People in small flats with hard floors want dust, crumbs and hair kept down between proper cleanings, without steering a machine or setting up an app. They need a round robot vacuum mop that wanders by itself under beds and cupboards, gathers dirt, mists the floor lightly and wipes it. It must free itself from walls and chair legs. One button starts and stops it. The user empties the dirt, refills the water and changes the wiping cloth without tools.

This is a cheap product, and cost decides between solutions that both work. The buyer makes small moulded household goods. Its tools may have side slides but no cores that move inside a part, and its line assembles by hand with ordinary screwdrivers.

It works indoors at 5 to 40 °C. Water spilt during filling must not reach live parts. People will lean on it and lift it by its edges.

| Need | Target or limit |
|---|---|
| Yearly volume | 200,000 |
| Body diameter (soft sweeping parts may pass it) | at most 280 mm |
| Height over everything | at most 70 mm |
| Mass, dry | at most 700 g |
| Width of floor swept in one pass | at least 220 mm |
| Travel speed | at least 0.15 m/s |
| Supply on board | 3.7 V nominal, rechargeable |
| Running power, all functions on | 3.7 W |
| Running time | 1.1 h |
| Charging | 5 V, 0.5 A, from a lead with a 3.5 × 1.35 mm barrel plug; at most 4 h |
| Dirt carried | 50 g; room for at least 130 ml |
| Water carried | at least 20 ml |
| Hand load on the top | 50 N |
| Finger load on the button | 30 N |

**Design reasoning**

**What 3.7 watts has to do**

The power limit shapes the machine more than the size does. At 3.7 V I have 1 A for everything. I split it into 0.35 A for travel, 0.45 A for suction and 0.2 A for mist. A protected 18650 cell of 1,200 mAh holds 3.7 × 1.2 = 4.4 Wh, which gives 1.2 h.

The usual pick-up is a driven roller across the mouth. If it takes 10 mN m at 600 rpm, that is 0.63 W at the roller and about 1.3 W from the cell. Running time drops to 4.4 / 5.0 = 0.9 h, so the roller is out. Two side brushes can instead push dirt to a narrow suction slot. They stand at x −65, 140 apart, and each sweeps a radius of about 55. Together they cover about 250 mm. The 30 mm strip between their circles is covered by the slot, which is 60 long.

**Getting away from a wall without sensing it**

Two separately driven wheels would steer well, but they need two motors, two gear trains, a sprung bumper and switches. For a cheap product I prefer one motor and a turret that swivels freely. Both drive wheels sit on one axle in the turret. A vertical shaft on the swivel axis drives that axle through a crown gear. While the wheels can roll, their grip holds the heading. When the body is blocked, the same shaft torque walks the turret round until the wheels find a free way.

A 130-size motor gives 0.7 mN m at 6,500 rpm. The stages are 33:10, 48:10 and 20:10, or 31.7 in all. The axle turns at 205 rpm, and 18 mm tyres make that 0.19 m/s. I estimate 4 mN m at the axle for rolling and 3 for the mop. After the brushes and gear losses I count on 12.

Now the blocked case. With the centre of mass near the middle, the turret carries 60/142 of 6.4 N, about 2.7 N. At a friction of 0.7 the tyres slip at 0.7 × 2.7 × 9 = 17 mN m on the axle, which is 8.5 on the shaft. The shaft has 0.7 × 15.8 = 11 before losses, and more as the motor slows. I estimate 3 mN m of drag in the swivel. The margin depends on the floor, so this is the first thing to test.

The swivel's two greased journals lie in a sleeve over a length of 15.3. With 0.1 play the turret tilts at most 0.4°. The drive shaft runs inside this quill and carries none of the tyres' side pull.

The thin spot is the axle's crown gear, whose teeth are only 0.9 wide. A blocked wheel at the 45 mN m peak would put 45 / 5.45 = 8 N on them; slipping tyres hold it to 3 N. Whether the teeth bear the 8 N has still to be worked out; if not, the crown must be wider. The controller also switches off after a second above 0.9 A.

The brushes need no motors. Two small gears on top of the gearbox turn opposite ways, and each drives a thin rubber belt. Pulleys of 7 and 19.5 bring 410 rpm down to 147. A belt that slips is also the overload guard when a brush winds up a cord.

**Stacking air, bin and blower under 70 mm**

The bin has to lift out upward, so the blower goes beneath it. A flat 300-size motor, 12.3 long, hangs under its plate and ends 0.4 above the floor of the base. Standing a 25 mm long 130 motor there would add at least 12.7 and make the robot over 80 high. The flat one keeps it at 67, or 68 over the button.

The impeller is 53 across. At 10,000 rpm its tip runs at 28 m/s, and half of ρu² is about 460 Pa; I plan on 400 Pa and 1.3 l/s. The riser to the bin is 22 × 7.4, so air climbs at about 8 m/s, which should carry 1 mm grit. Ramps in the duct's floor leave dirt no corner to settle in.

Dirt enters the bin through a short chimney. Air leaves upward through felt, with over 70 cm² open, and goes down a tall chimney to the impeller. Foam rings on the bin seal both ports each time the lid closes over it. One corner of the bin is rounder, so it fits only one way.

**Water above electronics**

A pump and nozzle would need another motor and a fine hole to keep clean. A perforated piezo disc on a cotton wick makes mist from 0.2 A. The tank lies under the fixed front segment, behind a silicone plug, and a spring keeps the wick on the disc.

Spills are led away rather than sealed out. Kerbs surround the bin's well and the rear latch, the button's skirt covers a raised chimney, and the deck drains through the sockets of the two front lid hooks and down pipes to the floor.

The mop must touch uneven floors without lifting the tyres. A fixed plate would press by whatever the cloth's thickness happens to be. I hang the cloth on two shoes that move 1.2 down and 1.5 up, each under a spring of 0.06 N/mm compressed by 4. That is 0.48 N, or about 0.6 with the mop's own weight.

**Pieces for 200,000 a year**

The shells, bin and ducts are ABS mouldings, 1.2 to 1.6 thick. The base is the largest: 49,000 mm² at 30 MPa needs about 150 t of clamping. Only its grille and socket hole need slides. Snap barbs are formed by steel that reaches down through openings, so no core has to move inside a part.

In every gear mesh acetal runs on nylon, because like plastics wear each other. The gearbox case is nylon and the turret acetal. The stepped shafts are headed stainless wire, knurled where gears are pressed on. Tyres are natural rubber; foam, felt and mop backing are die-cut. Motors, cell, belts, mist disc, plain pins and connectors are bought.

The line has only screwdrivers, so nearly all that must be pressed, soldered, welded or melted comes ready-made from suppliers: the gearbox with its motor and turret, the blower's plate with motor and impeller, the tank with its mist disc, the board, the brushes, and the spindles in their stubs. Filter and mop come glued, and every lead comes soldered on. The foam and the hook patches have self-adhesive backs, and a die-cut tape joins the button to its light guide.

**Putting it together, and getting back in**

Brush spindles and gearbox go into the base, then the belts are stretched on, and the blower follows. Board, button and tank go into the upper shell. It stands open beside the base while the leads are plugged in by hand. On the board, only the two motors share a connector type. Forks in the base hold its four leads, and no wire crosses a moving joint. Six screws from below close the shells.

To empty the bin, the user presses the rear latch, lifts the lid and takes the bin out. The cloth peels off. The cell lies behind a hatch with one screw, and each brush is held by one screw.

**Check against the brief**

- Diameter: met, 250. The bristles pass the rim by up to 26 as they turn.
- Height: met, 68.
- Mass: not shown. About 650 g dry is an estimate, only 7% under the limit, and the floor sensors below must fit into the 50 g left. All pieces have to be weighed.
- Swept width: met, about 250. The mop wipes only 144 of it.
- Speed: met by calculation, 0.19 m/s.
- Supply: met, 3.7 V.
- Power: missed slightly. Motors and mist alone take the 3.7 W, without controller, lamp and floor sensors. The blower must be slowed to make room.
- Running time: not assured. A new cell gives 4.4 / 3.7 = 1.2 h; one that has lost a tenth of its capacity falls just short. A larger cell has to replace it: 1,400 mAh would give 1.4 h, and charge in 2.8 h plus the slow end.
- Charging: met by calculation; 1,200 / 500 = 2.4 h, about 3 h with the slow end of the charge.
- Dirt: room met by calculation, weight to be tested. There are about 200 ml under the filter, but only the room below the mouth of the short chimney counts; above that, dirt can fall back when the blower stops. With its mouth 45 above the floor, that would be only about 85 ml. It stands at 50, which at 10 ml per mm gives 85 + 50 = 135 ml. 50 g of light fluff may still not fit.
- Water: met, about 27 ml.
- Misting the floor: missed as drawn. The outlet points up from the top, and the cloth has passed it 119 / 190 = 0.6 s later, long before fine mist falls 67. The mist must be led down to the floor ahead of the cloth.
- 50 N on the top: to be tested. Thirteen ribs under the lid pass it to the bin and the deck.
- 30 N on the button: to be tested. It reaches the switch and board first; the skirt lands on the deck only 0.4 after the switch bottoms. If the switch isn't rated for 30 N, the skirt must land sooner.
- Escape from walls, pick-up, spilt water, lifting by the edge and use at 5 to 40 °C: to be tested.
- Emptying and changing the cloth: met, without tools.
- Refilling: not shown. The filler plug stands only 0.5 proud, with a rounded edge, and needs a tab to pull.
- Yearly volume: the processes suit it; the pace of the hand line is to be tested.
- Tools: met for the moulds, slides only. Missed on the line, by one joint: the two brush pulleys are pressed on their spindles after these have gone through the base, so they can't come ready-made. Before release that joint must give way to a screw or a snap that a hand can fit there and that still turns the brush.
- Cost: not costed.

I accept two weak spots for the price. A worn wick means opening the shells. The turret's belly hangs 1.7 above the floor, so this is a machine for hard floors, not rugs.

The robot can't sense a stair, and that I can't accept, as it could fall on someone. Before release it needs floor sensors that stop the drive and the mist at an edge, whichever way it travels, within the same 1 A and proved at a real stair. Their number, their places clear of bristles and mist, their windows and their leads have still to be worked out. The model has neither these sensors nor any of the other changes named above: the mist's way to the floor, the filler plug's tab, the larger cell, the slower blower and the new joint for the brush pulleys.

design.py (build123d, millimetres) builds the pieces and their assembly, and ends with product, the parts list, where each made piece names the folder of its shop programs. Its other words: bodies: what moves as one, the first standing still; joins: how the copies of a body hold; joints: a tree, each at 0 in the pose drawn; after: joints that move first; holds_by: the pair that keeps a setting, or hand, or load; lifted: off the floor for this move; stops: copies that meet at the end of a range; couples: gears, screws, belts and cables; followers: pushed along until they touch; rolls: how it runs on the floor; springs: their two ends; cables: drawn only; order: each copy with the way it comes from, and how far; show: about six seconds of the product at work; comes_out: pulls right out; along: threaded on before the wire is fixed; bends: pressed aside as the other moves; limbs: a latch, tab or flap that bends as part of its piece; yearly: how many are made in a year; spec: the ratings, loads, sizes and flows of such a product; drives: what moves each axis; tools: tool points with their payload. Part 1 of 3:

FILE: design.py
"""Round robot vacuum mop with a bump-and-go drive turret, two side brushes, a blower and a mist sprayer.

The white segment is the front and points to -x; the robot's right side is +y.
Housings keep the height that they have above the floor; turning pieces stand on z = 0 with their axis along z.
"""
from collections import namedtuple
from functools import cache
from math import acos, atan2, cos, degrees, pi, radians, sin, tan

from build123d import *

# ---- Moulding, fits and screws
WALL, THIN, LIGHT = 1.6, 1.4, 1.2           # shells; housings; tank and small pieces
DRAFT, FINE, SHUT_OFF = 1, 0.6, 3           # degrees: walls; bosses, ribs and cores; where steel shuts on steel
SHAFT_D, STEP_D, SPINDLE_D = 2, 2.5, 3
TIGHT, CLOSE_PLAY, PLAY, END_PLAY = 0.08, 0.12, 0.2, 0.3      # on diameter: press fit on a knurl, gear bearings, other fits; axial play
MOTOR_TIGHT, LEAD_IN = 0.04, 0.3            # press fit on a motor's shaft; chamfer at the mouth of a bore
VESTIGE = 0.5                               # the most that is left of a gate
INNER_R, OUTER_R = 0.8, 2.2                 # where a wall meets its floor
THIN_R, LIGHT_R, ROOT_R = THIN / 2, LIGHT / 2, WALL / 4             # inside corners of the thinner walls; roots of ribs and bosses
PILOT_D, CLEAR_D, BOSS_D, HEAD_ROOM_D = 1.84, 2.6, 4.8, 5            # for 2.3 tapping screws
BIG_PILOT_D, BIG_CLEAR_D, BIG_BOSS_D = 2.08, 2.9, 5.4               # for 2.6 tapping screws
SCREW_LENGTH = 8

# ---- Skin
BODY_R, HEIGHT = 125, 67
UNDERSIDE_Z, HEEL_R, HEEL_DRAFT = 5, 5, 0.4                         # floor clearance and heel radius
FLOOR_Z = UNDERSIDE_Z + WALL
WAIST_Z, BASE_TOP_Z, SEAM_Z, SPIGOT_Z = 37, 40, 46.5, 36.5
BASE_LIP_R, BASE_INNER_R, SPIGOT_R, SEAM_R = 124.2, 123.5, 123.3, 124.2
RIM_Z, RIM_OUTER_R, RIM_INNER_R, GROOVE_R = 64, 122.4, 118.5, 117.4
DECK_Z = 61
CEILING_Z = DECK_Z - WALL
LID_R, LID_TOP_R, BEVEL_Z = 116, 112.4, 63
EDGE_X, EDGE_HALF, WING_ANGLE, EDGE_CORNER_R, EDGE_GAP = -44.7, 54.5, 38, 6, 0.3
BUTTON_X, BUTTON_R, BUTTON_FLAT_X, BUTTON_CORNER_R, BUTTON_TOP_Z = -34.5, 12.6, -38.9, 2.2, 68
SYMBOL_X, SYMBOL_R, SYMBOL_LINE, SYMBOL_GAP_ANGLE, STEM_LENGTH, STEM_WIDTH = -31, 6, 1.8, 40, 7, 2.2
PLUG_X, PLUG_LENGTH, PLUG_WIDTH, PLUG_CORNER_R, PLUG_SUNK = -60.6, 25.6, 12.8, 1.2, 1.1
OUTLET_X, OUTLET_D = -74, 4.6
MARK_Y, MARK_LENGTH, MARK_WIDTH, MARK_DEPTH = 38, 7, 3, 0.5

# ---- Lid hooks, drains, shell screws, ribs, grille and charging socket
HOOK_Y, HOOK_STANDOFF, HOOK_LAND, CATCH_Z, SOCKET_DEPTH = 45, 0.3, 0.4, 43, 3.6
Hook = namedtuple("Hook", "width thick barb slope nose tail")       # slope of the holding face; the lead-in ends nose below the catch, the arm tail further
FRONT_HOOK, LATCH = Hook(8, WALL, 1.4, 40, 4.5, 0), Hook(12, 1.3, 1.5, 0, 3, 5)
THUMB_WIDTH, THUMB_SILL_Z = 24, 33                                  # the window through which the latch is pressed
PEG_X, PEG_Y, PEG_D, PEG_TOP_Z = -36, 28, 3.2, 64.4
LID_RIBS = [(-30, 58, side * 92 - 0.5, side * 92 + 0.5) for side in (1, -1)] + [(97.5, 98.5, -45, 45)]
LID_RIBS += [(-38.5, -37.5, side * HOOK_Y - 12, side * HOOK_Y + 12) for side in (1, -1)]      # these bridge the notches of the front hooks
KERB_Z, DRAIN_TOP_Z, SEGMENT_ROOT_R = 62.5, 44.5, 0.5
TOWER_CIRCLE_R, TOWER_TOP_Z, TOWER_BORE_D = 110, 43, 6.4
RIB_ANGLES = [8.6, 19, 45, 60, 75, 105, 120, 165, 180]
RIB_ROOT, RIB_REACH = 1.6, 4.5
GRILLE_X, GRILLE_SLOTS, GRILLE_PITCH, GRILLE_SLOT = 121, 6, 4.6, 3
JACK_X, JACK_Z, JACK_SEAT_Y, JACK_PAD_Y, JACK_HOLE_D, JACK_RECESS_D = -12, 30.2, 123.4, 121.8, 4.4, 8.6
JACK_WIDTH, JACK_HEIGHT, JACK_LENGTH, JACK_TAB = 5, 7, 11.4, 3      # DC-002 size, for a 3.5 x 1.35 barrel plug
JACK_Y = JACK_PAD_Y - PLAY

# ---- Gear train, module 0.5, greased
MODULE, PRESSURE_ANGLE, BACKLASH, SHIFT, TIP_LAND = 0.5, 20, 0.1, 0.3, 0.2
PINION_TEETH, CROWN_TEETH, OUTPUT_TEETH, AXLE_TEETH, BELT_TEETH = 10, 33, 48, 20, 20
PINION_LENGTH, GEAR_FACE, GEAR_HUB_D, CROWN_DISC = 4.5, 2.8, 4.6, 1.2
CROWN_OFFSET = MODULE * (PINION_TEETH / 2 + SHIFT + 1.25)           # pinion axis to the root of a crown's teeth
CROWN_FLOAT = 0.05                                                  # behind a crown's hub, where its teeth thrust it
CLUSTER_X = -MODULE * (PINION_TEETH + OUTPUT_TEETH) / 2
IDLER_Y = -MODULE * BELT_TEETH

# ---- Turret and gearbox
TURRET_X, TURRET_R, TURRET_TOP_Z, WELL_R = -82, 18.5, 20.2, 20
WHEEL_D, WHEEL_RIM_D, WHEEL_WIDTH, WHEEL_Y = 18, 14.4, 4.4, 9
TYRE_WIDTH, TYRE_STRETCH, RIDGE = 3.8, 0.3, 0.6
AXLE_Z, AXLE_LENGTH, CHEEK_Y = WHEEL_D / 2, 2 * (WHEEL_Y + WHEEL_WIDTH), WHEEL_Y - END_PLAY
AXLE_COLLAR_D, AXLE_COLLAR, BELLY_R, BELLY_WALL, CAP_SCREW_X = 3.4, 1, 7.3, 0.8, 12      # the belly clears the gate on the crown gear's rim
# The swivel: two greased journals that span 15 hold the turret within 0.4 degrees, and drag 3 mN m while the tyres slip.
COLLAR_Z, QUILL_TOP_Z, JOURNAL_LENGTH, SWIVEL_PLAY = 18, 33.3, 3, 0.1
JOURNAL_TAPER = JOURNAL_LENGTH * tan(radians(FINE))                 # journals and sleeve have the same draft
COLLAR_D, LOWER_JOURNAL_D, UPPER_JOURNAL_D, DISH_R, BELL_R = 7.6, 5.4, 4.8, 5, 4.2
CASE_Z, MOTOR_Z, GEAR_ROOM_TOP_Z, CASE_RIB_Z = 21.6, 31.5, 36.1, 29
CASE_FLOOR_Z, COVER_TOP_Z = CASE_Z + THIN, GEAR_ROOM_TOP_Z + THIN
GEAR_Z, CLUSTER_Z, GEAR_SEAT_Z, HUB_TOP_Z = 30.2, 24.5, QUILL_TOP_Z + PLAY, 34.7
GEAR_ROOM = (-25, 13.4, -14, 14)
MOTOR_WIDTH, MOTOR_FLATS, MOTOR_LENGTH, MOTOR_BOSS_D, MOTOR_SHAFT = 20.1, 15.1, 25, 6.15, 9.4      # 130 size
END_BELL_D, END_BELL_LENGTH, MOTOR_TAB_X = 10, 2.3, 7.8
MOTOR_FACE_Y = 15.6
MOTOR_PINION_Y = MOTOR_FACE_Y - MOTOR_SHAFT + PINION_LENGTH         # flush with the shaft's end
MOTOR_ROOM = (CLUSTER_X - 10.3, CLUSTER_X + 10.3, MOTOR_FACE_Y - 0.1, MOTOR_FACE_Y + MOTOR_LENGTH + 0.2)
COVER_SCREWS = [(-29.2, -2), (0.2, 32), (6, -18.2)]
MOUNT_R, MOUNT_ANGLES, FLANGE_R = 26, (42, -42, 235), 22.4
TURRET_PINION_Z = 11.5                                              # clear of the axle's collar when the shaft has sunk by its end play
BELT_GEAR_Z, BELT_Z, BELT_SECTION = COVER_TOP_Z + PLAY, 41.4, 1.2
SMALL_PULLEY_D, PULLEY_D, PULLEY_FLANGE, PULLEY_HALF = 7, 19.5, 0.8, 1.5      # on the belt's middle line
IDLER_PIN_Z, PIN_HEAD_D, PIN_HEAD, DOWEL_Z, DOWEL_LENGTH, DOWEL_PLAY = 33.6, 4, 0.8, 22.3, 14, 0.04

# ---- Side brushes, rear wheels, intake and mop
BRUSH_X, BRUSH_Y, RECESS_R, RECESS_Z = -65, 70, 22, 13.5
SLEEVE_BORE_D, SLEEVE_TOP_Z, SLEEVE_NOSE_Z = 7.4, 37.5, 39.6
STUB_Z, STUB_SQUARE, HUB_Z, HUB_TOP, HUB_R, HUB_WALL = 6.8, 6, 3.4, 11.7, 14, 3
SPINDLE_Z, SPINDLE_LENGTH = 12, 32.5
TUFT_Z, TUFT_D, TUFT_ROOT, TUFT_LENGTH, TUFT_DROOP, TUFT_FAN, BRISTLES = 6, 2.2, 4.5, 41.5, 13, 6, 5      # the tips sweep a circle of 110
TUFT_PITCH, TUFT_SPLAY, TUFT_BEAD_D, BRISTLE_THICK = 20, 10, 3, 0.8
TUFT_HOLE_D = TUFT_D - 0.1
REAR_X, REAR_Y, REAR_D, REAR_WIDTH, REAR_AXLE_LENGTH = 60, 68, 25, 9, 24
REAR_BARB, FINGER_WIDTH, FINGER_GAP = 0.3, 3, 1
REAR_Z = REAR_D / 2
AXLE_SEAT_Z = REAR_Z + SHAFT_D / 2
REAR_HUB_D, REAR_GATE_R, RELIEF_R = 6.8, 1.8, 2.6                   # the hub's end bears outside the relief in which its gate runs
SLOT_X, SLOT_LENGTH, SLOT_WIDTH = -47, 60, 9
LIP_X, LIP_LENGTH, LIP_THICK, LIP_FLANGE, LIP_Z, LIP_SQUEEZE = -39, 72, 1.4, 5.6, 0.6, 0.3
# The blower's 1.3 l/s pass the funnel at 5 m/s, and the duct and riser (165 mm2) at 8 m/s, which lifts 1 mm grit.
HOOD_FRONT_X, FUNNEL_X, THROAT_X, HOOD_HALF, HOOD_ROOF_Z = -52.2, -42, -28, 30.6, 14
HOOD_WING_Y, HOOD_WING_Z, BEND_RAMP, FLANGE_RAMP = 17, 10.2, 5, 6
HOOD_SCREWS, HOOD_CUP_D, HOOD_GATE_WIDTH = [(-20, side * 16.5) for side in (1, -1)], 8, 4
PORT_X, PORT_LENGTH, PORT_WIDTH, PORT_CORNER_R, DUCT_GROW, PORT_Z = -4.5, 22, 7.4, 2, 0.6, 32
# The mop hangs on two sprung shoes and presses with 0.6 N, whatever the thickness of cloth and fasteners.
# The shoes meet their pockets' roofs before the backing meets the base, so that a thumb can press the fasteners shut.
MOP, MOP_CORNER_R, MOP_THICK, BACKING_THICK = (-9, 45, -72, 72), 4, 2, 1.2
PATCH_X, PATCH_Y, PATCH_LENGTH, PATCH_WIDTH, PATCH_THICK = (MOP[0] + MOP[1]) / 2, 54, 30, 25, 1.3
BACKING_TOP_Z = MOP_THICK + BACKING_THICK
SHOE_Z, SHOE_MARGIN, MOP_DROP, MOP_RISE = BACKING_TOP_Z + 2 * PATCH_THICK, 1, 1.2, 1.5
Spring = namedtuple("Spring", "wire outer coils free fitted")
MOP_SPRING = Spring(0.3, 6.5, 5, 12, 8)                             # 0.06 N/mm, 0.24 N
CUP_ROOF_Z = SHOE_Z + WALL + MOP_SPRING.fitted
POST_TOP_Z = CUP_ROOF_Z + THIN + MOP_DROP

# ---- Blower, bin and filter
FAN_X, FAN_PLATE_Z = 40, 19.3
SCROLL_Z = FAN_PLATE_Z + THIN
FAN_MOTOR_D, FAN_MOTOR_LENGTH, FAN_MOTOR_HOLES, FAN_SHAFT = 24.4, 12.3, 16, 9               # 300 size
IMPELLER_D, IMPELLER_Z, IMPELLER_HEIGHT, BLADES, BLADE_ROOT_R, BLADE_WRAP = 53, 21.3, 8.6, 9, 9, 62
SCROLL_ARCS = ((-2.5, 31), (3.5, 37))       # centre x and radius of the volute's two arcs
TONGUE_ANGLE, TONGUE_R, DUCT_ANGLE, DUCT_END_X, DUCT_HALF, INLET_D = -32, 2, 18, 81.5, 13.5, 28
GUARD_BARS, GUARD_TOP_Z = 3, 34
FAN_SCREWS = [(-27, 27), (25, 26), (-27, -30), (30, -36)]
BIN = (-15.4, 81.4, -65.4, 65.4)
BIN_CORNER_R, BIN_KEY_R, BIN_Z, BIN_STEP, LEDGE_Z, BIN_TOP_Z, BIN_CHIMNEY_Z = 12, 24, 35.2, 1.4, 57, 63.4, 50      # 135 ml lie below the chimney's mouth
SCOOP_WIDTH, SCOOP_REACH, SCOOP_Z, SCOOP_R = 26, 14, 49, 6
BIN_HOOK, BIN_HOOK_STANDOFF, SKIRT_PLAY, BIN_LEAD_IN = Hook(13, LIGHT, 1.2, 30, 3, 0), 0.6, 0.15, 0.25      # the lead-in clears the root of the lid's skirt
FOAM_THICK, FOAM_WIDTH, FOAM_SQUEEZE = 3, 3.5, 1        # closed-cell EPDM sponge with a self-adhesive back, 15 kPa; two narrow rims press into it with 3 N
FOAM_Z = BIN_Z - FOAM_THICK
SEAL_Z = FOAM_Z + FOAM_SQUEEZE
FILTER_THICK, FILTER_SQUEEZE, GRID_THICK, GRID_BAR, GRID_CELLS = 1.5, 0.45, 1.5, 2, (3, 7)
FILTER_HOLE_D, FILTER_Z = INLET_D - 0.6, LEDGE_Z - FILTER_SQUEEZE

# ---- Cell, board, button and mist unit
BOX = (-34, 40, 73, 101)
BOX_TOP_Z, CELL_D, CELL_LENGTH, CELL_X, CELL_Y, CELL_Z, CRADLE_X = 27.7, 18.6, 69, -32, 82.8, 17.9, (-15, 22)     # 18650 with protection
CELL_PLAY, CELL_PLUG, CELL_PLUG_Z, CELL_PLUG_HEIGHT = 0.5, (-10, 10, 94.6, 100.4), 14, 10     # the bay takes cells up to 70 long
CELL_PAD, PAD_THICK = (-11, 18, CELL_Y - 5, CELL_Y + 5), 3
HATCH_Y, HATCH_TAB_Y, HATCH_TAB_WIDTH, HATCH_SCREW_X, HATCH_EAR, HATCH_SEAT_Z, HATCH_TOP_Z = 88, 93, 10, 45, 7.6, 8.4, 6.5
TAB_SLOT = (BOX[0] - 3, BOX[0] + 3, HATCH_TAB_Y - HATCH_TAB_WIDTH / 2 - END_PLAY, HATCH_TAB_Y + HATCH_TAB_WIDTH / 2 + END_PLAY)
BOARD = (-50.5, -18.5, -35, 35)
BOARD_Z, BOARD_THICK, BOARD_CORNER_R = 44.4, 1.6, 2
BOARD_TOP_Z = BOARD_Z + BOARD_THICK
BOARD_SCREWS = [(x, side * 19) for x in (-43.5, -22.5) for side in (1, -1)]
# Only the two motors, which are switched alike, share a connector; no other plug fits another's socket.
Connector = namedtuple("Connector", "poles pitch width depth height")
JST_PH, JST_XH, JST_ZH, PICOBLADE = Connector(2, 2, 5.9, 4.5, 6), Connector(3, 2.5, 9.9, 5.75, 7), Connector(2, 1.5, 4.5, 3.5, 4.5), Connector(2, 1.25, 4.25, 3.2, 4.2)
SOCKETS = {"drive": (-45.5, 31, JST_PH), "blower": (-24, -31, JST_PH), "cell": (-35, 31, JST_XH), "charge": (-24, 31, JST_ZH), "mist": (-45, -31, PICOBLADE)}
PLUG_PROUD = 2
WIRE_D, CHARGE_WIRE_D = 1.2, 1.1            # 24 AWG; 26 AWG, the largest that JST ZH contacts take
CLIP_WIDTH, CLIP_HEIGHT, CLIP_PINCH, CLIP_DEPTH = 6, 7, 0.2, 4.6
CLIPS = {"drive": ((-60, 35.4, FLOOR_Z), 180, WIRE_D), "blower": ((40, -48, FLOOR_Z), 90, WIRE_D), "charge": ((-25, 88, BOX_TOP_Z + THIN), 90, CHARGE_WIRE_D),
         "cell": ((-50, 76, RECESS_Z + WALL), 90, WIRE_D)}     # place, the lead's heading, and its wire
SWITCH_SIZE, SWITCH_BODY, SWITCH_HEIGHT, SWITCH_TRAVEL, BUTTON_PLAY = 6, 3.6, 5, 0.3, 0.4
CHIMNEY_Z, SKIRT_Z, SKIRT_GAP, SHOULDER_Z = 63, 61.7, 0.6, 64.9                             # the button's skirt sheds water outside its chimney
TANK = (-88, -52, -50, 50)
TANK_CORNER_R, TANK_Z, TANK_TOP_Z, TANK_SEAT_Z, SUMP_DEPTH = 6, 49.6, 59.6, 64.4, 1.6
DIRECTOR_WIDTH, DIRECTOR_HEIGHT = 0.6, 0.4                                                  # the ridge that melts in the tank's weld
TANK_RIM_Z = TANK_TOP_Z - DIRECTOR_HEIGHT                                                   # drawn on the ridge's tip; the weld closes the gap
TANK_SCREWS, TANK_CUP_D = [(-70, side * 54.5) for side in (1, -1)], 7.6
FILLER_X, FILLER_D, FILLER_NECK_D, FILLER_TOP_Z = -58.6, 8, 11.4, 62.4
PLUG_SQUEEZE, SEAT_SQUEEZE, LEAD_NOTCH_Z = 0.3, 0.7, 63.5                                   # silicone, 30 Shore A
DISC_D, DISC_THICK, DISC_Z, SEAT_D, SEAT_HUB_D = 16, 0.6, 62.2, 18.6, 9
WICK_D, WICK_SPRING = 6, Spring(0.2, 4, 4, 6, 2.4)                                          # 0.23 N keep the wick on the disc as it settles
SUMP_Z = TANK_Z + LIGHT - SUMP_DEPTH
WICK_Z = SUMP_Z + WICK_SPRING.fitted

ADD, CUT, KEEP = Mode.ADD, Mode.SUBTRACT, Mode.INTERSECT
CENTRE = [(0, 0)]
BRUSHES = [(BRUSH_X, side * BRUSH_Y) for side in (1, -1)]
PATCHES = [(PATCH_X, side * PATCH_Y) for side in (1, -1)]
PEGS = [(PEG_X, side * PEG_Y) for side in (1, -1)]
REAR_WHEELS = [(REAR_X, side * REAR_Y) for side in (1, -1)]
FINGERS = [(x, y + end * (REAR_AXLE_LENGTH / 2 + END_PLAY - FINGER_GAP - FINGER_WIDTH / 2)) for x, y in REAR_WHEELS for end in (1, -1)]


# ---- Sketches and features that many pieces use
def polar(r, angle, x=0, y=0):
    return x + r * cos(radians(angle)), y + r * sin(radians(angle))


TOWER_ANGLES = range(30, 360, 60)
TOWERS = [polar(TOWER_CIRCLE_R, a) for a in TOWER_ANGLES]
MOUNTS = [polar(MOUNT_R, a) for a in MOUNT_ANGLES]
# each of the lid's hooks: its place, its sizes, and the height of its root
HOOKS = [(Location((EDGE_X + EDGE_GAP, side * HOOK_Y), 180), FRONT_HOOK, HEIGHT - WALL) for side in (1, -1)] + [(Location((LID_R, 0)), LATCH, BEVEL_Z - 0.2)]
NOTCH_MARGIN = 2.4


def shifted(points, x):
    return [(x + u, v) for u, v in points]


def oblong(sides, r=0, grow=0):
    """A rectangle (x0, x1, y0, y1) with corners of radius r, grown all round."""
    x0, x1, y0, y1 = sides
    with BuildSketch() as sketch, Locations(((x0 + x1) / 2, (y0 + y1) / 2)):
        size = (x1 - x0 + 2 * grow, y1 - y0 + 2 * grow)
        RectangleRounded(*size, r + grow) if r else Rectangle(*size)
    return sketch.sketch


def about(x, y, along_x, along_y):
    return x - along_x / 2, x + along_x / 2, y - along_y / 2, y + along_y / 2


def circles(d, points=CENTRE):
    with BuildSketch() as sketch, Locations(*points):
        Circle(d / 2)
    return sketch.sketch


def lugs(width, points, roots):
    """Round-ended lugs, each from its root to its screw."""
    with BuildSketch() as sketch:
        for point, root in zip(points, roots):
            SlotCenterPoint((Vector(point) + Vector(root)) / 2, point, width)
    return sketch.sketch


def profile(points, plane=Plane.XZ, fillets=()):
    """A closed outline; fillets are (index of the corner, radius)."""
    with BuildSketch(plane) as sketch:
        Polygon(*points, align=None)
        for k, r in fillets:
            fillet(sketch.vertices().sort_by_distance(Vector(*points[k]))[0], r)
    return sketch.sketch


def prism(sketch, z0, z1, angle=DRAFT, r=0):
    """The sketch at z0, drawn to z1 and narrowing on the way by the draft angle; r rounds the edge at z1."""
    with BuildPart() as body:
        extrude(Pos(Z=z0) * sketch, abs(z1 - z0), dir=(0, 0, z1 - z0))
        if angle:
            sides = [f for f in body.faces() if abs(f.normal_at().Z) < 0.5]
            draft(sides, Plane((0, 0, z0), z_dir=(0, 0, z1 - z0)), angle)
        if r:
            fillet(body.faces().sort_by(Axis.Z, reverse=z1 > z0)[0].edges(), r)
    return body.part


def pad(sketch, z0, z1, angle=DRAFT, mode=ADD, r=0):
    add([solid for face in sketch.faces() for solid in prism(face, z0, z1, angle, r).solids()], mode=mode)


def pocket(sketch, z0, z1, angle=DRAFT, r=0):
    pad(sketch, z0, z1, angle, CUT, r)


def blend(piece, r):
    """Rounds the corners in which the last feature meets the piece."""
    fillet(piece.edges(Select.NEW), r)


def turned(points, at=CENTRE, fillets=(), mode=ADD):
    """An outline of (radius, z) turned about the upright through each place."""
    with BuildPart() as body:
        revolve(profile(points, fillets=fillets), Axis.Z)
    add([Pos(*place) * body.part.solid() for place in at], mode=mode)


def bore(d, z0, z1, at=CENTRE):
    """A through bore with a lead-in at both ends."""
    r = d / 2
    turned([(0, z0), (r + LEAD_IN, z0), (r, z0 + LEAD_IN), (r, z1 - LEAD_IN), (r + LEAD_IN, z1), (0, z1)], at, mode=CUT)


def cored(d, mouth, end, angle=FINE):
    """The side of a cored hole, from the lead-in at its mouth to the middle of its floor."""
    r, way = d / 2, 1 if end > mouth else -1
    return [(r + LEAD_IN, mouth), (r, mouth + way * LEAD_IN), (r - abs(end - mouth) * tan(radians(angle)), end), (0, end)]


def blind(d, mouth, end, at, angle=FINE):
    turned([(0, mouth), *cored(d, mouth, end, angle)], at, mode=CUT)


def bosses(points, root, top, floor, d=BOSS_D, pilot=PILOT_D):
    """Screw bosses, d across at the top, cored down to floor."""
    foot = d / 2 + abs(top - root) * tan(radians(FINE))
    turned([(0, root), (foot, root), (d / 2, top), *cored(pilot, top, floor)], points)


def rod(d, start, end, mode=ADD):
    way = Vector(end) - Vector(start)
    extrude(Plane(start, z_dir=way) * circles(d), way.length, mode=mode)


# ---- Skin
def crown_disc(z0, inset=0):
    """The bevelled disc that lid and white segment share."""
    foot = LID_R - inset + (BEVEL_Z - z0) * tan(radians(DRAFT))
    return [(0, z0), (foot, z0), (LID_R - inset, BEVEL_Z - 0.4 * inset), (LID_TOP_R - 0.45 * inset, HEIGHT - inset), (0, HEIGHT - inset)]


def front_outline(grow):
    """The white segment's side of the joint with the lid."""
    wing = polar(BODY_R, 90 + WING_ANGLE, EDGE_X, EDGE_HALF)
    corners = [(EDGE_X, -EDGE_HALF), (EDGE_X, EDGE_HALF), wing, (-1.2 * BODY_R, wing[1]), (-1.2 * BODY_R, -wing[1]), (wing[0], -wing[1])]
    with BuildSketch() as sketch:
        Polygon(*corners, align=None)
        offset(amount=grow, kind=Kind.INTERSECTION)
        fillet(sketch.vertices().sort_by(Axis.X)[-2:], EDGE_CORNER_R + grow)
    return sketch.sketch


def button_outline(grow=0):
    with BuildSketch() as sketch:
        add(circles(2 * (BUTTON_R + grow), [(BUTTON_X, 0)]))
        add(oblong((BUTTON_FLAT_X - grow, 0, -2 * BUTTON_R, 2 * BUTTON_R)), mode=KEEP)
        fillet(sketch.vertices().group_by(Axis.X)[0], max(BUTTON_CORNER_R + grow, 0.5))
    return sketch.sketch


def symbol_outline(grow=0):
    """The windows through which the status lamp shines."""
    with BuildSketch() as sketch:
        with BuildLine(mode=Mode.PRIVATE) as ring:
            CenterArc((SYMBOL_X, 0), SYMBOL_R, SYMBOL_GAP_ANGLE - 180, 360 - 2 * SYMBOL_GAP_ANGLE)
        SlotArc(ring.wire(), SYMBOL_LINE + 2 * grow)
        with Locations((BUTTON_FLAT_X + WALL + STEM_LENGTH / 2, 0)):
            SlotOverall(STEM_LENGTH + 2 * grow, STEM_WIDTH + 2 * grow)
    return sketch.sketch


def plug_outline(grow=0):
    return oblong(about(PLUG_X, 0, PLUG_WIDTH, PLUG_LENGTH), PLUG_CORNER_R, grow)


def slot_outline():
    """The suction slot: straight behind, bowed in front."""
    back, front, half = SLOT_X + SLOT_WIDTH / 2, SLOT_X - SLOT_WIDTH / 2, SLOT_LENGTH / 2
    with BuildSketch() as sketch:
        with BuildLine():
            Polyline((SLOT_X - 1.5, -half), (back, -half), (back, half), (SLOT_X - 1.5, half))
            ThreePointArc((SLOT_X - 1.5, half), (front, 0), (SLOT_X - 1.5, -half))
        make_face()
        fillet(sketch.vertices(), 1.5)
    return sketch.sketch


def hood_outline(grow=0):
    """A funnel from the suction slot to a duct as wide as the riser."""
    front, back, wide, narrow = HOOD_FRONT_X - grow, PORT_X + PORT_WIDTH / 2 + DUCT_GROW + grow, HOOD_HALF + grow, PORT_LENGTH / 2 + DUCT_GROW + grow
    side = [(front, wide), (FUNNEL_X + grow / 2, wide), (THROAT_X + grow / 2, narrow), (back, narrow)]
    return profile([(x, -y) for x, y in side] + side[::-1], Plane.XY, [(k, PORT_CORNER_R + grow) for k in (0, 3, 4, 7)])


def bin_corners(grow=0):
    """One corner is rounder than the others, so that bin, filter and bin lid each fit one way only."""
    x0, x1, y0, y1 = BIN[0] - grow, BIN[1] + grow, BIN[2] - grow, BIN[3] + grow
    return [(x0, y0, BIN_CORNER_R + grow), (x1, y0, BIN_CORNER_R + grow), (x1, y1, BIN_KEY_R + grow), (x0, y1, BIN_CORNER_R + grow)]


def bin_outline(grow=0):
    corners = bin_corners(grow)
    return profile([(x, y) for x, y, _ in corners], Plane.XY, [(k, r) for k, (_, _, r) in enumerate(corners)])


def socket_outline(hook, grow=0):
    """The room in which one of the lid's hooks hangs and bends."""
    return oblong((-SOCKET_DEPTH, HOOK_STANDOFF, -hook.width / 2 - 0.6, hook.width / 2 + 0.6), 0.5, grow)


def shoe_outline(grow=0):
    return oblong(about(0, 0, PATCH_LENGTH, PATCH_WIDTH), 1, SHOE_MARGIN + grow)


def jack_room():
    return JACK_X - JACK_WIDTH / 2 - PLAY, JACK_X + JACK_WIDTH / 2 + PLAY, JACK_Y - JACK_LENGTH - PLAY, JACK_PAD_Y


def port_outline(grow=0):
    return oblong(about(PORT_X, 0, PORT_WIDTH, PORT_LENGTH), PORT_CORNER_R, grow)


def wheel_well(grow, z0):
    """The room for a rear wheel, or with grow the hump over it."""
    r, half, lean = REAR_D / 2 + 1.5 + grow, REAR_WIDTH / 2 + 1 + grow, tan(radians(DRAFT))
    with BuildPart() as well:
        with BuildSketch(Plane.XZ):
            with BuildLine():
                Polyline((-r, REAR_Z), (-r - lean * (REAR_Z - z0), z0), (r + lean * (REAR_Z - z0), z0), (r, REAR_Z))
                ThreePointArc((r, REAR_Z), (0, REAR_Z + r), (-r, REAR_Z))
            make_face()
        extrude(amount=2 * half, both=True)
        pad(oblong(about(0, 0, 3 * r, 2 * half)), z0, 2 * REAR_D, FINE, KEEP)
        sides = well.faces().sort_by(Axis.Y)
        fillet([edge for side in (sides[0], sides[-1]) for edge in side.edges().sort_by(Axis.Z)[1:]], THIN_R + grow)
    return well.part


def seat_side(z):
    """A point on the side of a rear axle's seat, which opens downward as a funnel."""
    return SHAFT_D / 2 + (AXLE_SEAT_Z - z) * tan(radians(SHUT_OFF)), z


# the lead-in under a finger's barb, from its foot to the land
BARB_RAMP = [seat_side(REAR_Z - 2.4), (SHAFT_D / 2 - REAR_BARB, REAR_Z - 1.1)]


def wedge(side, length):
    """A bar along y, whose section has this side (x, z) and its mirror image."""
    with BuildPart() as bar:
        extrude(profile(side + [(-x, z) for x, z in side[::-1]]), length / 2, both=True)
    return bar.part


def hatch_ear(grow=0):
    return lugs(HATCH_EAR + 2 * grow, [(HATCH_SCREW_X, HATCH_Y)], [(BOX[1] + 1, HATCH_Y)])


@cache
def make_base():
    heel, inner = BODY_R - HEEL_DRAFT, BASE_INNER_R - HEEL_DRAFT - 0.1
    root = FLOOR_Z - 0.5
    with BuildPart() as base:
        turned([(0, UNDERSIDE_Z), (heel - 0.1, UNDERSIDE_Z), (BODY_R, WAIST_Z), (BASE_LIP_R, BASE_TOP_Z), (0, BASE_TOP_Z)], fillets=[(1, HEEL_R)])
        with BuildPart(mode=CUT):
            turned([(0, FLOOR_Z), (inner, FLOOR_Z), (BASE_INNER_R, BASE_TOP_Z), (0, BASE_TOP_Z)], fillets=[(1, HEEL_R - WALL)])
            pocket(oblong((JACK_X - 6, JACK_X + 6, JACK_PAD_Y, BODY_R)), JACK_Z + 6, root, -FINE)
        within = prism(circles(2 * inner + WALL), BASE_TOP_Z, root, 0, HEEL_R - 1)      # what is tied to the wall ends inside it

        # the charging socket drops into a cradle behind its hole
        x0, x1, y0, y1 = jack_room()
        top = JACK_Z + JACK_HEIGHT / 2
        with BuildPart():
            pad(oblong((x0 - LIGHT, x1 + LIGHT, y0 - LIGHT, y1 + 0.5)), top, root, -FINE)
            pocket(oblong((x0, x1, y0, y1 + 2)), top, root, FINE)
            pad(oblong(about(JACK_X, JACK_Y - JACK_LENGTH / 2, JACK_WIDTH + 1, LIGHT)), top - JACK_HEIGHT, root, -FINE)
            pocket(oblong(about(JACK_X, y0, JACK_WIDTH - 2, 4)), top, top - JACK_HEIGHT + 1)
            add(within, mode=KEEP)
        blend(base, ROOT_R)

        # the lower half of the thumb window, and the pipes that lead spilt water from the front hooks' sockets to the floor
        pocket(oblong((BASE_INNER_R - 3, BODY_R + 1, -THUMB_WIDTH / 2, THUMB_WIDTH / 2)), THUMB_SILL_Z, BASE_TOP_Z, -3)
        for place, hook, _ in HOOKS[:2]:
            add(place * prism(socket_outline(hook, THIN + LIGHT), DRAIN_TOP_Z, root, -FINE))
            blend(base, LIGHT_R)
            add(place * prism(socket_outline(hook, THIN), DRAIN_TOP_Z, UNDERSIDE_Z, -FINE), mode=CUT)

        # pockets that guide the mop's shoes, each with a cup for its spring
        roof, cup = SHOE_Z + WALL + MOP_RISE, MOP_SPRING.outer + 1
        with Locations(*PATCHES):
            add(prism(shoe_outline(END_PLAY + THIN), root, roof + THIN, r=OUTER_R))
            blend(base, INNER_R)
            add(prism(circles(cup + 2 * THIN), roof, CUP_ROOF_Z + THIN))
            blend(base, THIN_R)
            add([prism(shoe_outline(END_PLAY), UNDERSIDE_Z, roof, r=ROOT_R), prism(circles(cup), roof, CUP_ROOF_Z)], mode=CUT)
        pocket(circles(BOSS_D + 2 * END_PLAY, PATCHES), CUP_ROOF_Z, CUP_ROOF_Z + THIN, 0)

        # screw towers, with sockets that locate the upper shell's bosses
        pad(circles(TOWER_BORE_D + 2 * THIN, TOWERS), root, TOWER_TOP_Z + 1.5, FINE)
        blend(base, THIN_R)
        pocket(circles(TOWER_BORE_D, TOWERS), UNDERSIDE_Z, TOWER_TOP_Z - WALL, FINE)
        blind(BIG_BOSS_D + 2 * PLAY, TOWER_TOP_Z + 1.5, TOWER_TOP_Z, TOWERS)
        pocket(circles(BIG_CLEAR_D, TOWERS), TOWER_TOP_Z - WALL, TOWER_TOP_Z, 0)

        # turret well and the gearbox's bosses
        pad(circles(2 * (WELL_R + WALL), [(TURRET_X, 0)]), CASE_Z, root, -FINE)
        blend(base, INNER_R)
        turned([(0, UNDERSIDE_Z), (WELL_R + 1, UNDERSIDE_Z), (WELL_R + 0.2, UNDERSIDE_Z + 0.8), (WELL_R, CASE_Z), (0, CASE_Z)], [(TURRET_X, 0)], mode=CUT)
        add([Pos(TURRET_X, 0) * Rot(Z=a) * prism(oblong((WELL_R + 0.8, MOUNT_R - 1.4, -0.65, 0.65)), root, CASE_Z - 3, FINE) for a in MOUNT_ANGLES])
        bosses(shifted(MOUNTS, TURRET_X), root, CASE_Z, FLOOR_Z + 1)

        # brush recesses and greased spindle sleeves, which bear 0.07 MPa at 0.02 m/s
        sleeve = SLEEVE_BORE_D / 2
        turned([(0, root), (RECESS_R + WALL, root), (RECESS_R + WALL - 0.3, RECESS_Z + WALL), (sleeve + THIN, RECESS_Z + WALL), (sleeve + THIN - 0.3, SLEEVE_TOP_Z),
                (SPINDLE_D / 2 + THIN, SLEEVE_TOP_Z), (SPINDLE_D / 2 + THIN - 0.1, SLEEVE_NOSE_Z), (0, SLEEVE_NOSE_Z)], BRUSHES, [(2, 2), (3, INNER_R)])
        blend(base, INNER_R)
        turned([(0, UNDERSIDE_Z), (RECESS_R, UNDERSIDE_Z), (RECESS_R - 0.3, RECESS_Z), (sleeve + LEAD_IN, RECESS_Z), (sleeve, RECESS_Z + LEAD_IN), (sleeve - 0.3, SLEEVE_TOP_Z - THIN),
                (0, SLEEVE_TOP_Z - THIN)], BRUSHES, [(2, 0.6)], CUT)
        bore(SPINDLE_D + PLAY, SLEEVE_TOP_Z - THIN, SLEEVE_NOSE_Z, BRUSHES)

        # rear wheel humps; each axle bears on the roofs of its seats, and its ends snap between two pairs of fingers
        length, mouth = REAR_AXLE_LENGTH + 2 * END_PLAY, seat_side(root)[0]
        seat = wedge([seat_side(UNDERSIDE_Z), seat_side(AXLE_SEAT_Z)], 2 * length) & prism(oblong(about(0, 0, 10, length)), UNDERSIDE_Z, AXLE_SEAT_Z, FINE)
        side = [(mouth + 1, root), (mouth, root), *BARB_RAMP, (1 - REAR_BARB, REAR_Z - 0.78), (1.02, REAR_Z - 0.2), (2, REAR_Z - 0.2)]
        finger = extrude(profile(side), FINGER_WIDTH, both=True, mode=Mode.PRIVATE)
        finger &= prism(oblong(about(0, 0, 10, FINGER_WIDTH)), root, REAR_Z, FINE)
        relief = prism(oblong(about(0, 0, 2 * RELIEF_R, REAR_WIDTH + 2 * (1 + VESTIGE))), UNDERSIDE_Z, REAR_Z + RELIEF_R, FINE)      # clears the gate on a wheel's hub
        with Locations(*REAR_WHEELS):
            add(wheel_well(THIN, root))
            blend(base, THIN_R)
            add(prism(oblong(about(0, 0, 2 * mouth, length), grow=LIGHT), root, AXLE_SEAT_Z + THIN, FINE))
            add([wheel_well(0, UNDERSIDE_Z), seat, relief], mode=CUT)
        with Locations(*FINGERS):
            add(prism(oblong(about(0, 0, 3 * SHAFT_D, FINGER_WIDTH + 2 * FINGER_GAP)), FLOOR_Z, AXLE_SEAT_Z + 2 * THIN, -FINE), mode=CUT)
            add([finger, Rot(Z=180) * finger])

        # battery box with its cradles, the hatch screw's boss, and the slot for the hatch's tab and the lead
        with BuildPart():
            pad(oblong(BOX, 1, THIN), root, BOX_TOP_Z + THIN, FINE, r=OUTER_R - 0.4)
            pad(hatch_ear(THIN + PLAY), root, HATCH_SEAT_Z + THIN)
        blend(base, INNER_R)
        pad(circles(BOSS_D, [(HATCH_SCREW_X, HATCH_Y)]), HATCH_SEAT_Z + SCREW_LENGTH + 1, HATCH_SEAT_Z, -FINE)
        pocket(oblong(BOX, 1), UNDERSIDE_Z, BOX_TOP_Z, FINE, THIN_R)
        pocket(hatch_ear(PLAY), UNDERSIDE_Z, HATCH_SEAT_Z)
        blind(PILOT_D, HATCH_SEAT_Z, HATCH_SEAT_Z + SCREW_LENGTH - 0.2, [(HATCH_SCREW_X, HATCH_Y)])
        with BuildPart():
            for x in CRADLE_X:
                with BuildPart():
                    pad(oblong((x - 0.7, x + 0.7, BOX[2] - 0.5, CELL_Y + CELL_D / 2 + 1.6)), BOX_TOP_Z + 0.5, FLOOR_Z - 0.1, FINE)
                    rod(CELL_D + 0.5, (x - 1, CELL_Y, CELL_Z - 0.25), (x + 1, CELL_Y, CELL_Z - 0.25), CUT)
                    pocket(oblong((x - 1, x + 1, BOX[2] - 1, CELL_Y + CELL_D / 2 + 0.25)), CELL_Z - 0.25, UNDERSIDE_Z, -FINE)
                    pocket(oblong((x - 1, x + 1, BOX[2] - 1, CELL_Y)), CELL_Z + 3.5, UNDERSIDE_Z, 0)      # ends before it feathers into the wall
                pad(oblong((x - 0.6, x + 0.6, BOX[3] - 1.5, BOX[3] + 0.5)), BOX_TOP_Z + 0.5, FLOOR_Z - 0.1, FINE)
            pad(oblong((CRADLE_X[0] - 1.6, CRADLE_X[1] + 1.6, CELL_Y + CELL_D / 2 + 0.35, CELL_Y + CELL_D / 2 + 1.75)), BOX_TOP_Z + 0.5, FLOOR_Z + 2, FINE)      # keeps the plug off the cell
            stops = [(BOX[0] - 0.5, CELL_X - CELL_PLAY), (CELL_X + CELL_LENGTH + CELL_PLAY, BOX[1] + 0.5)]
            add([prism(oblong((*ends, CELL_Y - 4, CELL_Y - 2.6)), BOX_TOP_Z + 0.5, FLOOR_Z + 2, FINE) for ends in stops])
        blend(base, ROOT_R)
        pocket(oblong(TAB_SLOT), FLOOR_Z, BOX_TOP_Z + THIN, -SHUT_OFF)

        # suction slot, the slit for the lip, the rib that locates the hood, and the bosses of hood and blower
        with BuildSketch(Plane.XY.offset(root)):
            add(hood_outline(THIN + PLAY + 1))
            add([hood_outline(THIN + PLAY), oblong(about(LIP_X, 0, LIP_FLANGE + 1, 2 * LIP_LENGTH)), circles(HOOD_CUP_D + 4, HOOD_SCREWS)], mode=CUT)
            add(oblong(about(HOOD_FRONT_X - THIN, 0, 4, HOOD_GATE_WIDTH + 2)), mode=CUT)      # a gap for the hood's gate
        extrude(amount=FLOOR_Z + LIGHT - root)
        pocket(slot_outline(), UNDERSIDE_Z, FLOOR_Z, 3)
        pocket(oblong(about(LIP_X, 0, LIP_THICK + PLAY, LIP_LENGTH + PLAY)), UNDERSIDE_Z, FLOOR_Z, 0)
        bosses(HOOD_SCREWS, root, HOOD_ROOF_Z, FLOOR_Z)
        bosses(shifted(FAN_SCREWS, FAN_X), root, FAN_PLATE_Z, FLOOR_Z + 1)
        blend(base, ROOT_R)

        # ramps in the duct's floor leave dirt no corner to lie in: one behind the lip's flange, and a hollow one at the riser's foot
        x, end = LIP_X + LIP_FLANGE / 2 + PLAY, PORT_X + PORT_WIDTH / 2 + DUCT_GROW
        with BuildPart():
            extrude(profile([(x, root), (x, FLOOR_Z + LIGHT), (x + FLANGE_RAMP, FLOOR_Z), (x + FLANGE_RAMP, root)]), HOOD_HALF, both=True)
            extrude(profile([(end - BEND_RAMP - 1.5, root), (end - 1, FLOOR_Z + BEND_RAMP), (end, FLOOR_Z + BEND_RAMP), (end, root)]), HOOD_HALF, both=True)
            pad(hood_outline(-PLAY), root, HOOD_ROOF_Z, mode=KEEP)
        with BuildPart(mode=CUT):
            extrude(profile([(end - BEND_RAMP - 0.6, UNDERSIDE_Z), (end - WALL, FLOOR_Z + BEND_RAMP - 2.6), (end, FLOOR_Z + BEND_RAMP - 2.6), (end, UNDERSIDE_Z)]), HOOD_HALF, both=True)
            pad(hood_outline(-WALL), UNDERSIDE_Z, HOOD_ROOF_Z, mode=KEEP)

        # forks that pinch the leads, so that no pull reaches a soldered tab
        post = prism(oblong(about(0, 0, LIGHT, CLIP_WIDTH)), -0.5, CLIP_HEIGHT, FINE)
        add([Location(place, heading) * (post - prism(oblong(about(0, 0, 2 * LIGHT, wire - CLIP_PINCH)), CLIP_HEIGHT - CLIP_DEPTH, CLIP_HEIGHT, -DRAFT))
             for place, heading, wire in CLIPS.values()])

        # exhaust grille and the charging socket's hole, both formed by slides
        with BuildSketch(Plane.YZ.offset(GRILLE_X)), Locations((0, (SCROLL_Z + PORT_Z - THIN) / 2)), GridLocations(GRILLE_PITCH, 0, GRILLE_SLOTS, 1):
            RectangleRounded(GRILLE_SLOT, PORT_Z - THIN - SCROLL_Z, 1)
        extrude(amount=BODY_R - GRILLE_X + 1, mode=CUT)
        rod(JACK_HOLE_D, (JACK_X, JACK_PAD_Y - 1, JACK_Z), (JACK_X, BODY_R, JACK_Z), CUT)
        rod(JACK_RECESS_D, (JACK_X, JACK_SEAT_Y, JACK_Z), (JACK_X, BODY_R, JACK_Z), CUT)

        # wall ribs, on which the upper shell's spigot lands, and the ties of the screw towers
        with BuildPart():
            rib = prism(oblong((inner - RIB_REACH, BODY_R, -RIB_ROOT / 2, RIB_ROOT / 2)), root, SPIGOT_Z - 0.1, FINE)
            tie = prism(oblong((TOWER_CIRCLE_R + TOWER_BORE_D / 2 + 0.3, BODY_R, -RIB_ROOT / 2, RIB_ROOT / 2)), root, SPIGOT_Z - 0.1, FINE)
            add([Rot(Z=a) * rib for a in sorted({side * a % 360 for a in RIB_ANGLES for side in (1, -1)})] + [Rot(Z=a) * tie for a in TOWER_ANGLES])
            add(within, mode=KEEP)
        blend(base, ROOT_R)
    return base.part

@cache
def make_upper_shell():
    root, under_top = CEILING_Z + 0.5, HEIGHT - WALL
    scoops = oblong(about((BIN[0] + BIN[1]) / 2, 0, SCOOP_WIDTH, 2 * (BIN[3] + SCOOP_REACH)), SCOOP_WIDTH / 2 - 3)
    with BuildPart() as shell:
        # spigot, side wall, rim and deck
        turned([(0, CEILING_Z), (GROOVE_R + 1.1, CEILING_Z), (RIM_INNER_R + 1, RIM_Z - WALL), (RIM_OUTER_R - WALL, RIM_Z - WALL), (SPIGOT_R - WALL, SEAM_Z), (SPIGOT_R - THIN, SPIGOT_Z),
                (SPIGOT_R - 0.4, SPIGOT_Z), (SPIGOT_R - 0.1, SPIGOT_Z + 1), (SPIGOT_R, SEAM_Z), (SEAM_R, SEAM_Z), (SEAM_R - 0.02, SEAM_Z + WALL),
                (RIM_OUTER_R, RIM_Z), (RIM_INNER_R, RIM_Z), (GROOVE_R, DECK_Z), (0, DECK_Z)],
               fillets=[(2, LIGHT_R), (3, LIGHT_R), (11, 0.6), (12, 0.6)])

        # the white segment, hollow from below
        with BuildPart() as segment:
            turned(crown_disc(root), fillets=[(3, 1.5)])
            pad(front_outline(-EDGE_GAP), root, HEIGHT + 1, mode=KEEP)
        blend(shell, SEGMENT_ROOT_R)
        with BuildPart(mode=CUT):
            turned(crown_disc(CEILING_Z, WALL), fillets=[(2, INNER_R), (3, INNER_R)])
            pad(front_outline(-EDGE_GAP - WALL), CEILING_Z, under_top, mode=KEEP, r=INNER_R)
        for side in (1, -1):
            pocket(oblong(about(EDGE_X - MARK_LENGTH / 2 + 1, side * MARK_Y, MARK_LENGTH, MARK_WIDTH), MARK_WIDTH / 2 - 0.1), HEIGHT, HEIGHT - MARK_DEPTH, 30)

        # the filler plug's recess, the mist outlet and the ring that bears on the disc's seat
        pad(plug_outline(THIN), under_top + 0.5, TANK_SEAT_Z, 0)
        turned([(SEAT_D / 2 - 1.5, TANK_SEAT_Z), (SEAT_D / 2 - 0.3, TANK_SEAT_Z), (SEAT_D / 2 - 0.3, under_top + 0.2), (SEAT_D / 2 - 1.5, under_top + 0.2)], [(OUTLET_X, 0)])
        pocket(plug_outline(PLAY), HEIGHT, HEIGHT - PLUG_SUNK, 0)
        pocket(circles(FILLER_D + 1, [(FILLER_X, 0)]), TANK_SEAT_Z, HEIGHT, 0)
        pocket(circles(OUTLET_D, [(OUTLET_X, 0)]), TANK_SEAT_Z, HEIGHT, 0)

        # bin well with finger scoops, open over the hood's port and the blower's inlet; a kerb keeps spilt water out
        well, scoop_wall = bin_outline(0.6 + THIN), offset(scoops, THIN, mode=Mode.PRIVATE)
        with BuildPart():
            pad(well, root, BIN_Z - THIN, 1.5, r=OUTER_R)
            pad(scoop_wall, root, SCOOP_Z - THIN, 3, r=SCOOP_R + THIN)
        blend(shell, INNER_R)
        with BuildPart():
            pad(well, DECK_Z - 0.5, KERB_Z, 3)
            pad(scoop_wall, DECK_Z - 0.5, KERB_Z, 3)
        blend(shell, ROOT_R)
        pocket(bin_outline(0.6), KERB_Z, BIN_Z, 1.5, INNER_R)
        pocket(scoops, KERB_Z, SCOOP_Z, 3, SCOOP_R)
        pocket(port_outline(FOAM_WIDTH + 0.8), BIN_Z - THIN, BIN_Z, 0)
        pocket(circles(INLET_D + 2 * FOAM_WIDTH + 1.6, [(FAN_X, 0)]), BIN_Z - THIN, BIN_Z, 0)

        # the button's chimney, and two pegs that locate the lid within 0.1
        pad(button_outline(), DECK_Z - 0.5, CHIMNEY_Z)
        pocket(button_outline(-LIGHT), CEILING_Z, CHIMNEY_Z, FINE)
        turned([(0, DECK_Z), (PEG_D / 2, DECK_Z), (PEG_D / 2, DECK_Z + 1.2), (PEG_D / 2 - 0.5, PEG_TOP_Z), (0, PEG_TOP_Z)], PEGS)

        # the hooks' sockets: the front two drain the deck; the latch's has a kerb, a screen behind it and the thumb window's upper half
        add([place * prism(socket_outline(hook, 1.3), root, CATCH_Z) for place, hook, _ in HOOKS])
        behind = LID_R - SOCKET_DEPTH
        pad(oblong((behind - 1.3, GROOVE_R + 0.8, -LATCH.width / 2 - 2, LATCH.width / 2 + 2)), DECK_Z - 0.5, KERB_Z, 3)
        pad(oblong((behind - 2.2, behind - 0.6, -THUMB_WIDTH / 2 - 2, THUMB_WIDTH / 2 + 2)), root, THUMB_SILL_Z + 1, FINE)
        add([place * prism(socket_outline(hook), CATCH_Z, KERB_Z, -FINE) for place, hook, _ in HOOKS], mode=CUT)
        pocket(oblong((RIM_INNER_R + 1.5, BODY_R, -THUMB_WIDTH / 2, THUMB_WIDTH / 2)), SEAM_Z, SPIGOT_Z, -3)

        # a cross rib holds the charging socket down in its cradle
        for size in ((JACK_WIDTH - 1, 1), (1, JACK_WIDTH)):
            pad(oblong(about(JACK_X, JACK_Y - JACK_LENGTH + 3, *size)), JACK_Z + JACK_HEIGHT / 2 + 0.1, root, -FINE)

        # bosses for the shell screws, the board and the tank
        front = [p for p in TOWERS if p[0] < EDGE_X]
        bosses(front, under_top + 0.3, TOWER_TOP_Z, under_top, BIG_BOSS_D, BIG_PILOT_D)
        bosses([p for p in TOWERS if p not in front], root, TOWER_TOP_Z, CEILING_Z, BIG_BOSS_D, BIG_PILOT_D)
        bosses(BOARD_SCREWS, root, BOARD_TOP_Z, CEILING_Z)
        bosses(TANK_SCREWS, under_top + 0.5, TANK_TOP_Z, under_top)
    return shell.part


def barb_heights(hook, catch, standoff):
    """The middle of a barb's land, and its heel on the arm."""
    slope = tan(radians(hook.slope))
    heel = catch - 0.1 + standoff * slope
    return heel - hook.barb * slope - HOOK_LAND / 2, heel


def snap_hook(hook, root, catch, standoff):
    """A hook that hangs from root; its barb points to +x and passes under an edge at catch. The mould shuts along its tapered sides."""
    (land, heel), nose = barb_heights(hook, catch, standoff), catch - hook.nose
    tip, lean = nose - hook.tail, tan(radians(FINE))
    back = (root - heel) * lean
    with BuildPart() as body:
        face = [(-back, root), (0, heel), (hook.barb, land + HOOK_LAND / 2), (hook.barb, land - HOOK_LAND / 2), (0, nose)] + [(-hook.tail * lean, tip)] * bool(hook.tail)
        extrude(profile([(-hook.thick - back, root), *face, ((heel - tip) * lean - hook.thick, tip)]), hook.width, both=True)
        pad(oblong(about(0, 0, 10, hook.width)), root, tip, SHUT_OFF, KEEP)
    return body.part


def barb_window(hook, root, catch, standoff):
    """The room over a barb, down which the mould reaches to form it: flush with the hook's sides, and leaning away from the barb."""
    (land, heel), top, lean = barb_heights(hook, catch, standoff), root + 3 * WALL, tan(radians(FINE))
    half = hook.width / 2 - (root - land) * tan(radians(SHUT_OFF))
    with BuildPart() as window:
        pad(oblong((-hook.thick, hook.barb, -half, half)), land, top, -SHUT_OFF)
        extrude(profile([((heel - land) * lean, land), (hook.width, land), (hook.width, top), ((heel - top) * lean, top)]), hook.width, both=True, mode=KEEP)
    return window.part


@cache
def make_lid():
    under_top = HEIGHT - WALL
    with BuildPart() as lid:
        turned(crown_disc(DECK_Z), fillets=[(3, 0.6)])
        pocket(front_outline(EDGE_GAP), DECK_Z, HEIGHT - 0.7, -DRAFT)
        pocket(front_outline(EDGE_GAP + 0.1), HEIGHT - 0.7, HEIGHT + 0.1, -45)
        with BuildPart(mode=CUT) as hollow:
            turned(crown_disc(DECK_Z, WALL), fillets=[(2, INNER_R), (3, INNER_R)])
            pocket(front_outline(EDGE_GAP + THIN), DECK_Z, HEIGHT, -DRAFT)
            fillet(hollow.edges(Select.NEW).filter_by_position(Axis.Z, DECK_Z + 0.1, HEIGHT), THIN_R)

        # the button's window
        pocket(button_outline(0.5), under_top, HEIGHT, 0)
        pocket(button_outline(1.5), HEIGHT, HEIGHT - 0.9, 48)

        # two ramped hooks in front and a square latch behind, freed from the skirt, and the sockets of the deck's pegs
        for place, hook, top in HOOKS:
            half = hook.width / 2 + NOTCH_MARGIN
            add(place * prism(oblong((-4, 1, -half, half)), DECK_Z, top), mode=CUT)
            add(place * snap_hook(hook, top + 0.3, CATCH_Z, HOOK_STANDOFF))
        bosses(PEGS, under_top + 0.2, DECK_Z + 0.2, under_top, PEG_D + PLAY + 2, PEG_D + PLAY)

        # eight ribs hold the bin down on its foam rings, over its walls; they and five ribs on the deck take a hand's weight
        for side in (1, -1):
            ribs = [about(x, side * (BIN[3] - THIN), 1, 6) for x in (PORT_X + 10, FAN_X + 15)]
            ribs += [about(BIN[0] + THIN, side * HOOK_Y, 6, 1), about(BIN[1] - THIN, side * LATCH.width, 6, 1)]
            add([prism(oblong(rib), under_top + 0.2, BIN_TOP_Z + LIGHT, 0) for rib in ribs])
        add([prism(oblong(rib), DECK_Z, under_top + 0.2, -FINE) for rib in LID_RIBS])
        blend(lid, ROOT_R)
    return lid.part


@cache
def make_button():
    """A cap whose skirt, under the lid, stands round the deck's chimney like an umbrella."""
    with BuildPart() as button:
        pad(button_outline(), SHOULDER_Z, BUTTON_TOP_Z, FINE)
        fillet(button.faces().sort_by(Axis.Z)[-1].edges(), 0.8)
        pad(button_outline(SKIRT_GAP + LIGHT), SKIRT_Z, SHOULDER_Z, r=1)
        pocket(button_outline(SKIRT_GAP), SKIRT_Z, SHOULDER_Z - LIGHT)
        pocket(button_outline(-LIGHT), SHOULDER_Z - LIGHT, BUTTON_TOP_Z - THIN, FINE)
        pocket(symbol_outline(), BUTTON_TOP_Z - THIN, BUTTON_TOP_Z, 0)
    return button.part


@cache
def make_light_guide():
    """Carries the lamp's light up to the button's windows, and the finger's push down to the switch, on whose key it rests."""
    top, shoulder = BUTTON_TOP_Z - THIN, CEILING_Z - BUTTON_PLAY
    with BuildPart() as guide:
        # it slides in the chimney; its flange stands off the ceiling, so that no scatter of heights can hold the switch down
        pad(button_outline(-LIGHT - PLAY), shoulder, top, FINE)
        pad(button_outline(PLAY), shoulder, shoulder - LIGHT, 0)
        pocket(button_outline(-2 * LIGHT - PLAY), shoulder - LIGHT, top - THIN, FINE)
        pad(symbol_outline(-0.1), top, BUTTON_TOP_Z - 0.3, 0)
        pad(circles(3.2, [(SYMBOL_X, 0)]), top - THIN, BOARD_TOP_Z + SWITCH_HEIGHT + 0.01)        # plunger, drawn a hair above the key, so that it doesn't press it at rest
    return guide.part


@cache
def make_filler_plug():
    seat = HEIGHT - PLUG_SUNK
    with BuildPart() as plug:
        pad(plug_outline(), seat, seat + WALL, 0)
        fillet(plug.faces().sort_by(Axis.Z)[-1].edges(), 0.5)
        r, tip = FILLER_D / 2 + PLUG_SQUEEZE, TANK_TOP_Z - 0.6      # stopper
        turned([(r - THIN, seat), (r, seat), (r, tip + 1), (r - 0.7, tip), (r - THIN, tip)], [(FILLER_X, 0)])
    return plug.part


# ---- Mist unit
@cache
def make_tank():
    floor = TANK_Z + LIGHT
    with BuildPart() as tank:
        pad(oblong(TANK, TANK_CORNER_R), TANK_RIM_Z, TANK_Z, r=INNER_R + LIGHT)
        pocket(oblong(TANK, TANK_CORNER_R, -LIGHT), TANK_RIM_Z, floor, r=INNER_R)
        # a sump holds the wick's spring, and three pegs stand round the wick's foot
        pad(circles(WICK_SPRING.outer + 2 * (PLAY + LIGHT), [(OUTLET_X, 0)]), TANK_Z, SUMP_Z - LIGHT, r=LIGHT)
        pocket(circles(WICK_SPRING.outer + 2 * PLAY, [(OUTLET_X, 0)]), floor, SUMP_Z)
        pad(circles(1.6, [polar(WICK_D / 2 + 1, a, OUTLET_X) for a in (0, 120, 240)]), floor, floor + 2.5, 3)
    return tank.part


@cache
def make_tank_lid():
    """It carries the mist disc's seat and is screwed to the shell."""
    top, slope = TANK_TOP_Z + LIGHT, degrees(atan2(DIRECTOR_WIDTH / 2 - 0.05, DIRECTOR_HEIGHT))
    with BuildPart() as lid:
        # an energy director runs over the middle of the tank's rim, and a tongue locates it for the ultrasonic weld
        pad(oblong(TANK, TANK_CORNER_R, (DIRECTOR_WIDTH - LIGHT) / 2), TANK_TOP_Z, TANK_RIM_Z, slope)
        pocket(oblong(TANK, TANK_CORNER_R, -(DIRECTOR_WIDTH + LIGHT) / 2), TANK_TOP_Z, TANK_RIM_Z, -slope)
        pad(oblong(TANK, TANK_CORNER_R, -LIGHT - PLAY), TANK_TOP_Z, TANK_TOP_Z - 1.2)
        pocket(oblong(TANK, TANK_CORNER_R, -LIGHT - PLAY - 1), TANK_TOP_Z - 1.2, TANK_TOP_Z)
        pad(oblong(TANK, TANK_CORNER_R), TANK_TOP_Z, top, 0)
        # two cupped lugs take the shell's bosses
        pad(lugs(TANK_CUP_D, TANK_SCREWS, [(x, y * 0.9) for x, y in TANK_SCREWS]), TANK_TOP_Z, top, 0)
        pad(circles(TANK_CUP_D, TANK_SCREWS), TANK_TOP_Z, TANK_TOP_Z - THIN, 0)
        pocket(circles(BOSS_D + 2 * PLAY, TANK_SCREWS), top, TANK_TOP_Z, 0)
        pocket(circles(CLEAR_D, TANK_SCREWS), TANK_TOP_Z, TANK_TOP_Z - THIN, 0)
        pad(circles(FILLER_NECK_D, [(FILLER_X, 0)]), top, FILLER_TOP_Z)
        bore(FILLER_D, TANK_TOP_Z, FILLER_TOP_Z, [(FILLER_X, 0)])
        pocket(circles(1, [(FILLER_X, FILLER_D / 2)]), TANK_TOP_Z, FILLER_TOP_Z, 0)      # the vent: a groove past the stopper, to the outside
        pocket(circles(SEAT_HUB_D, [(OUTLET_X, 0)]), TANK_TOP_Z, top, 0)
    return lid.part
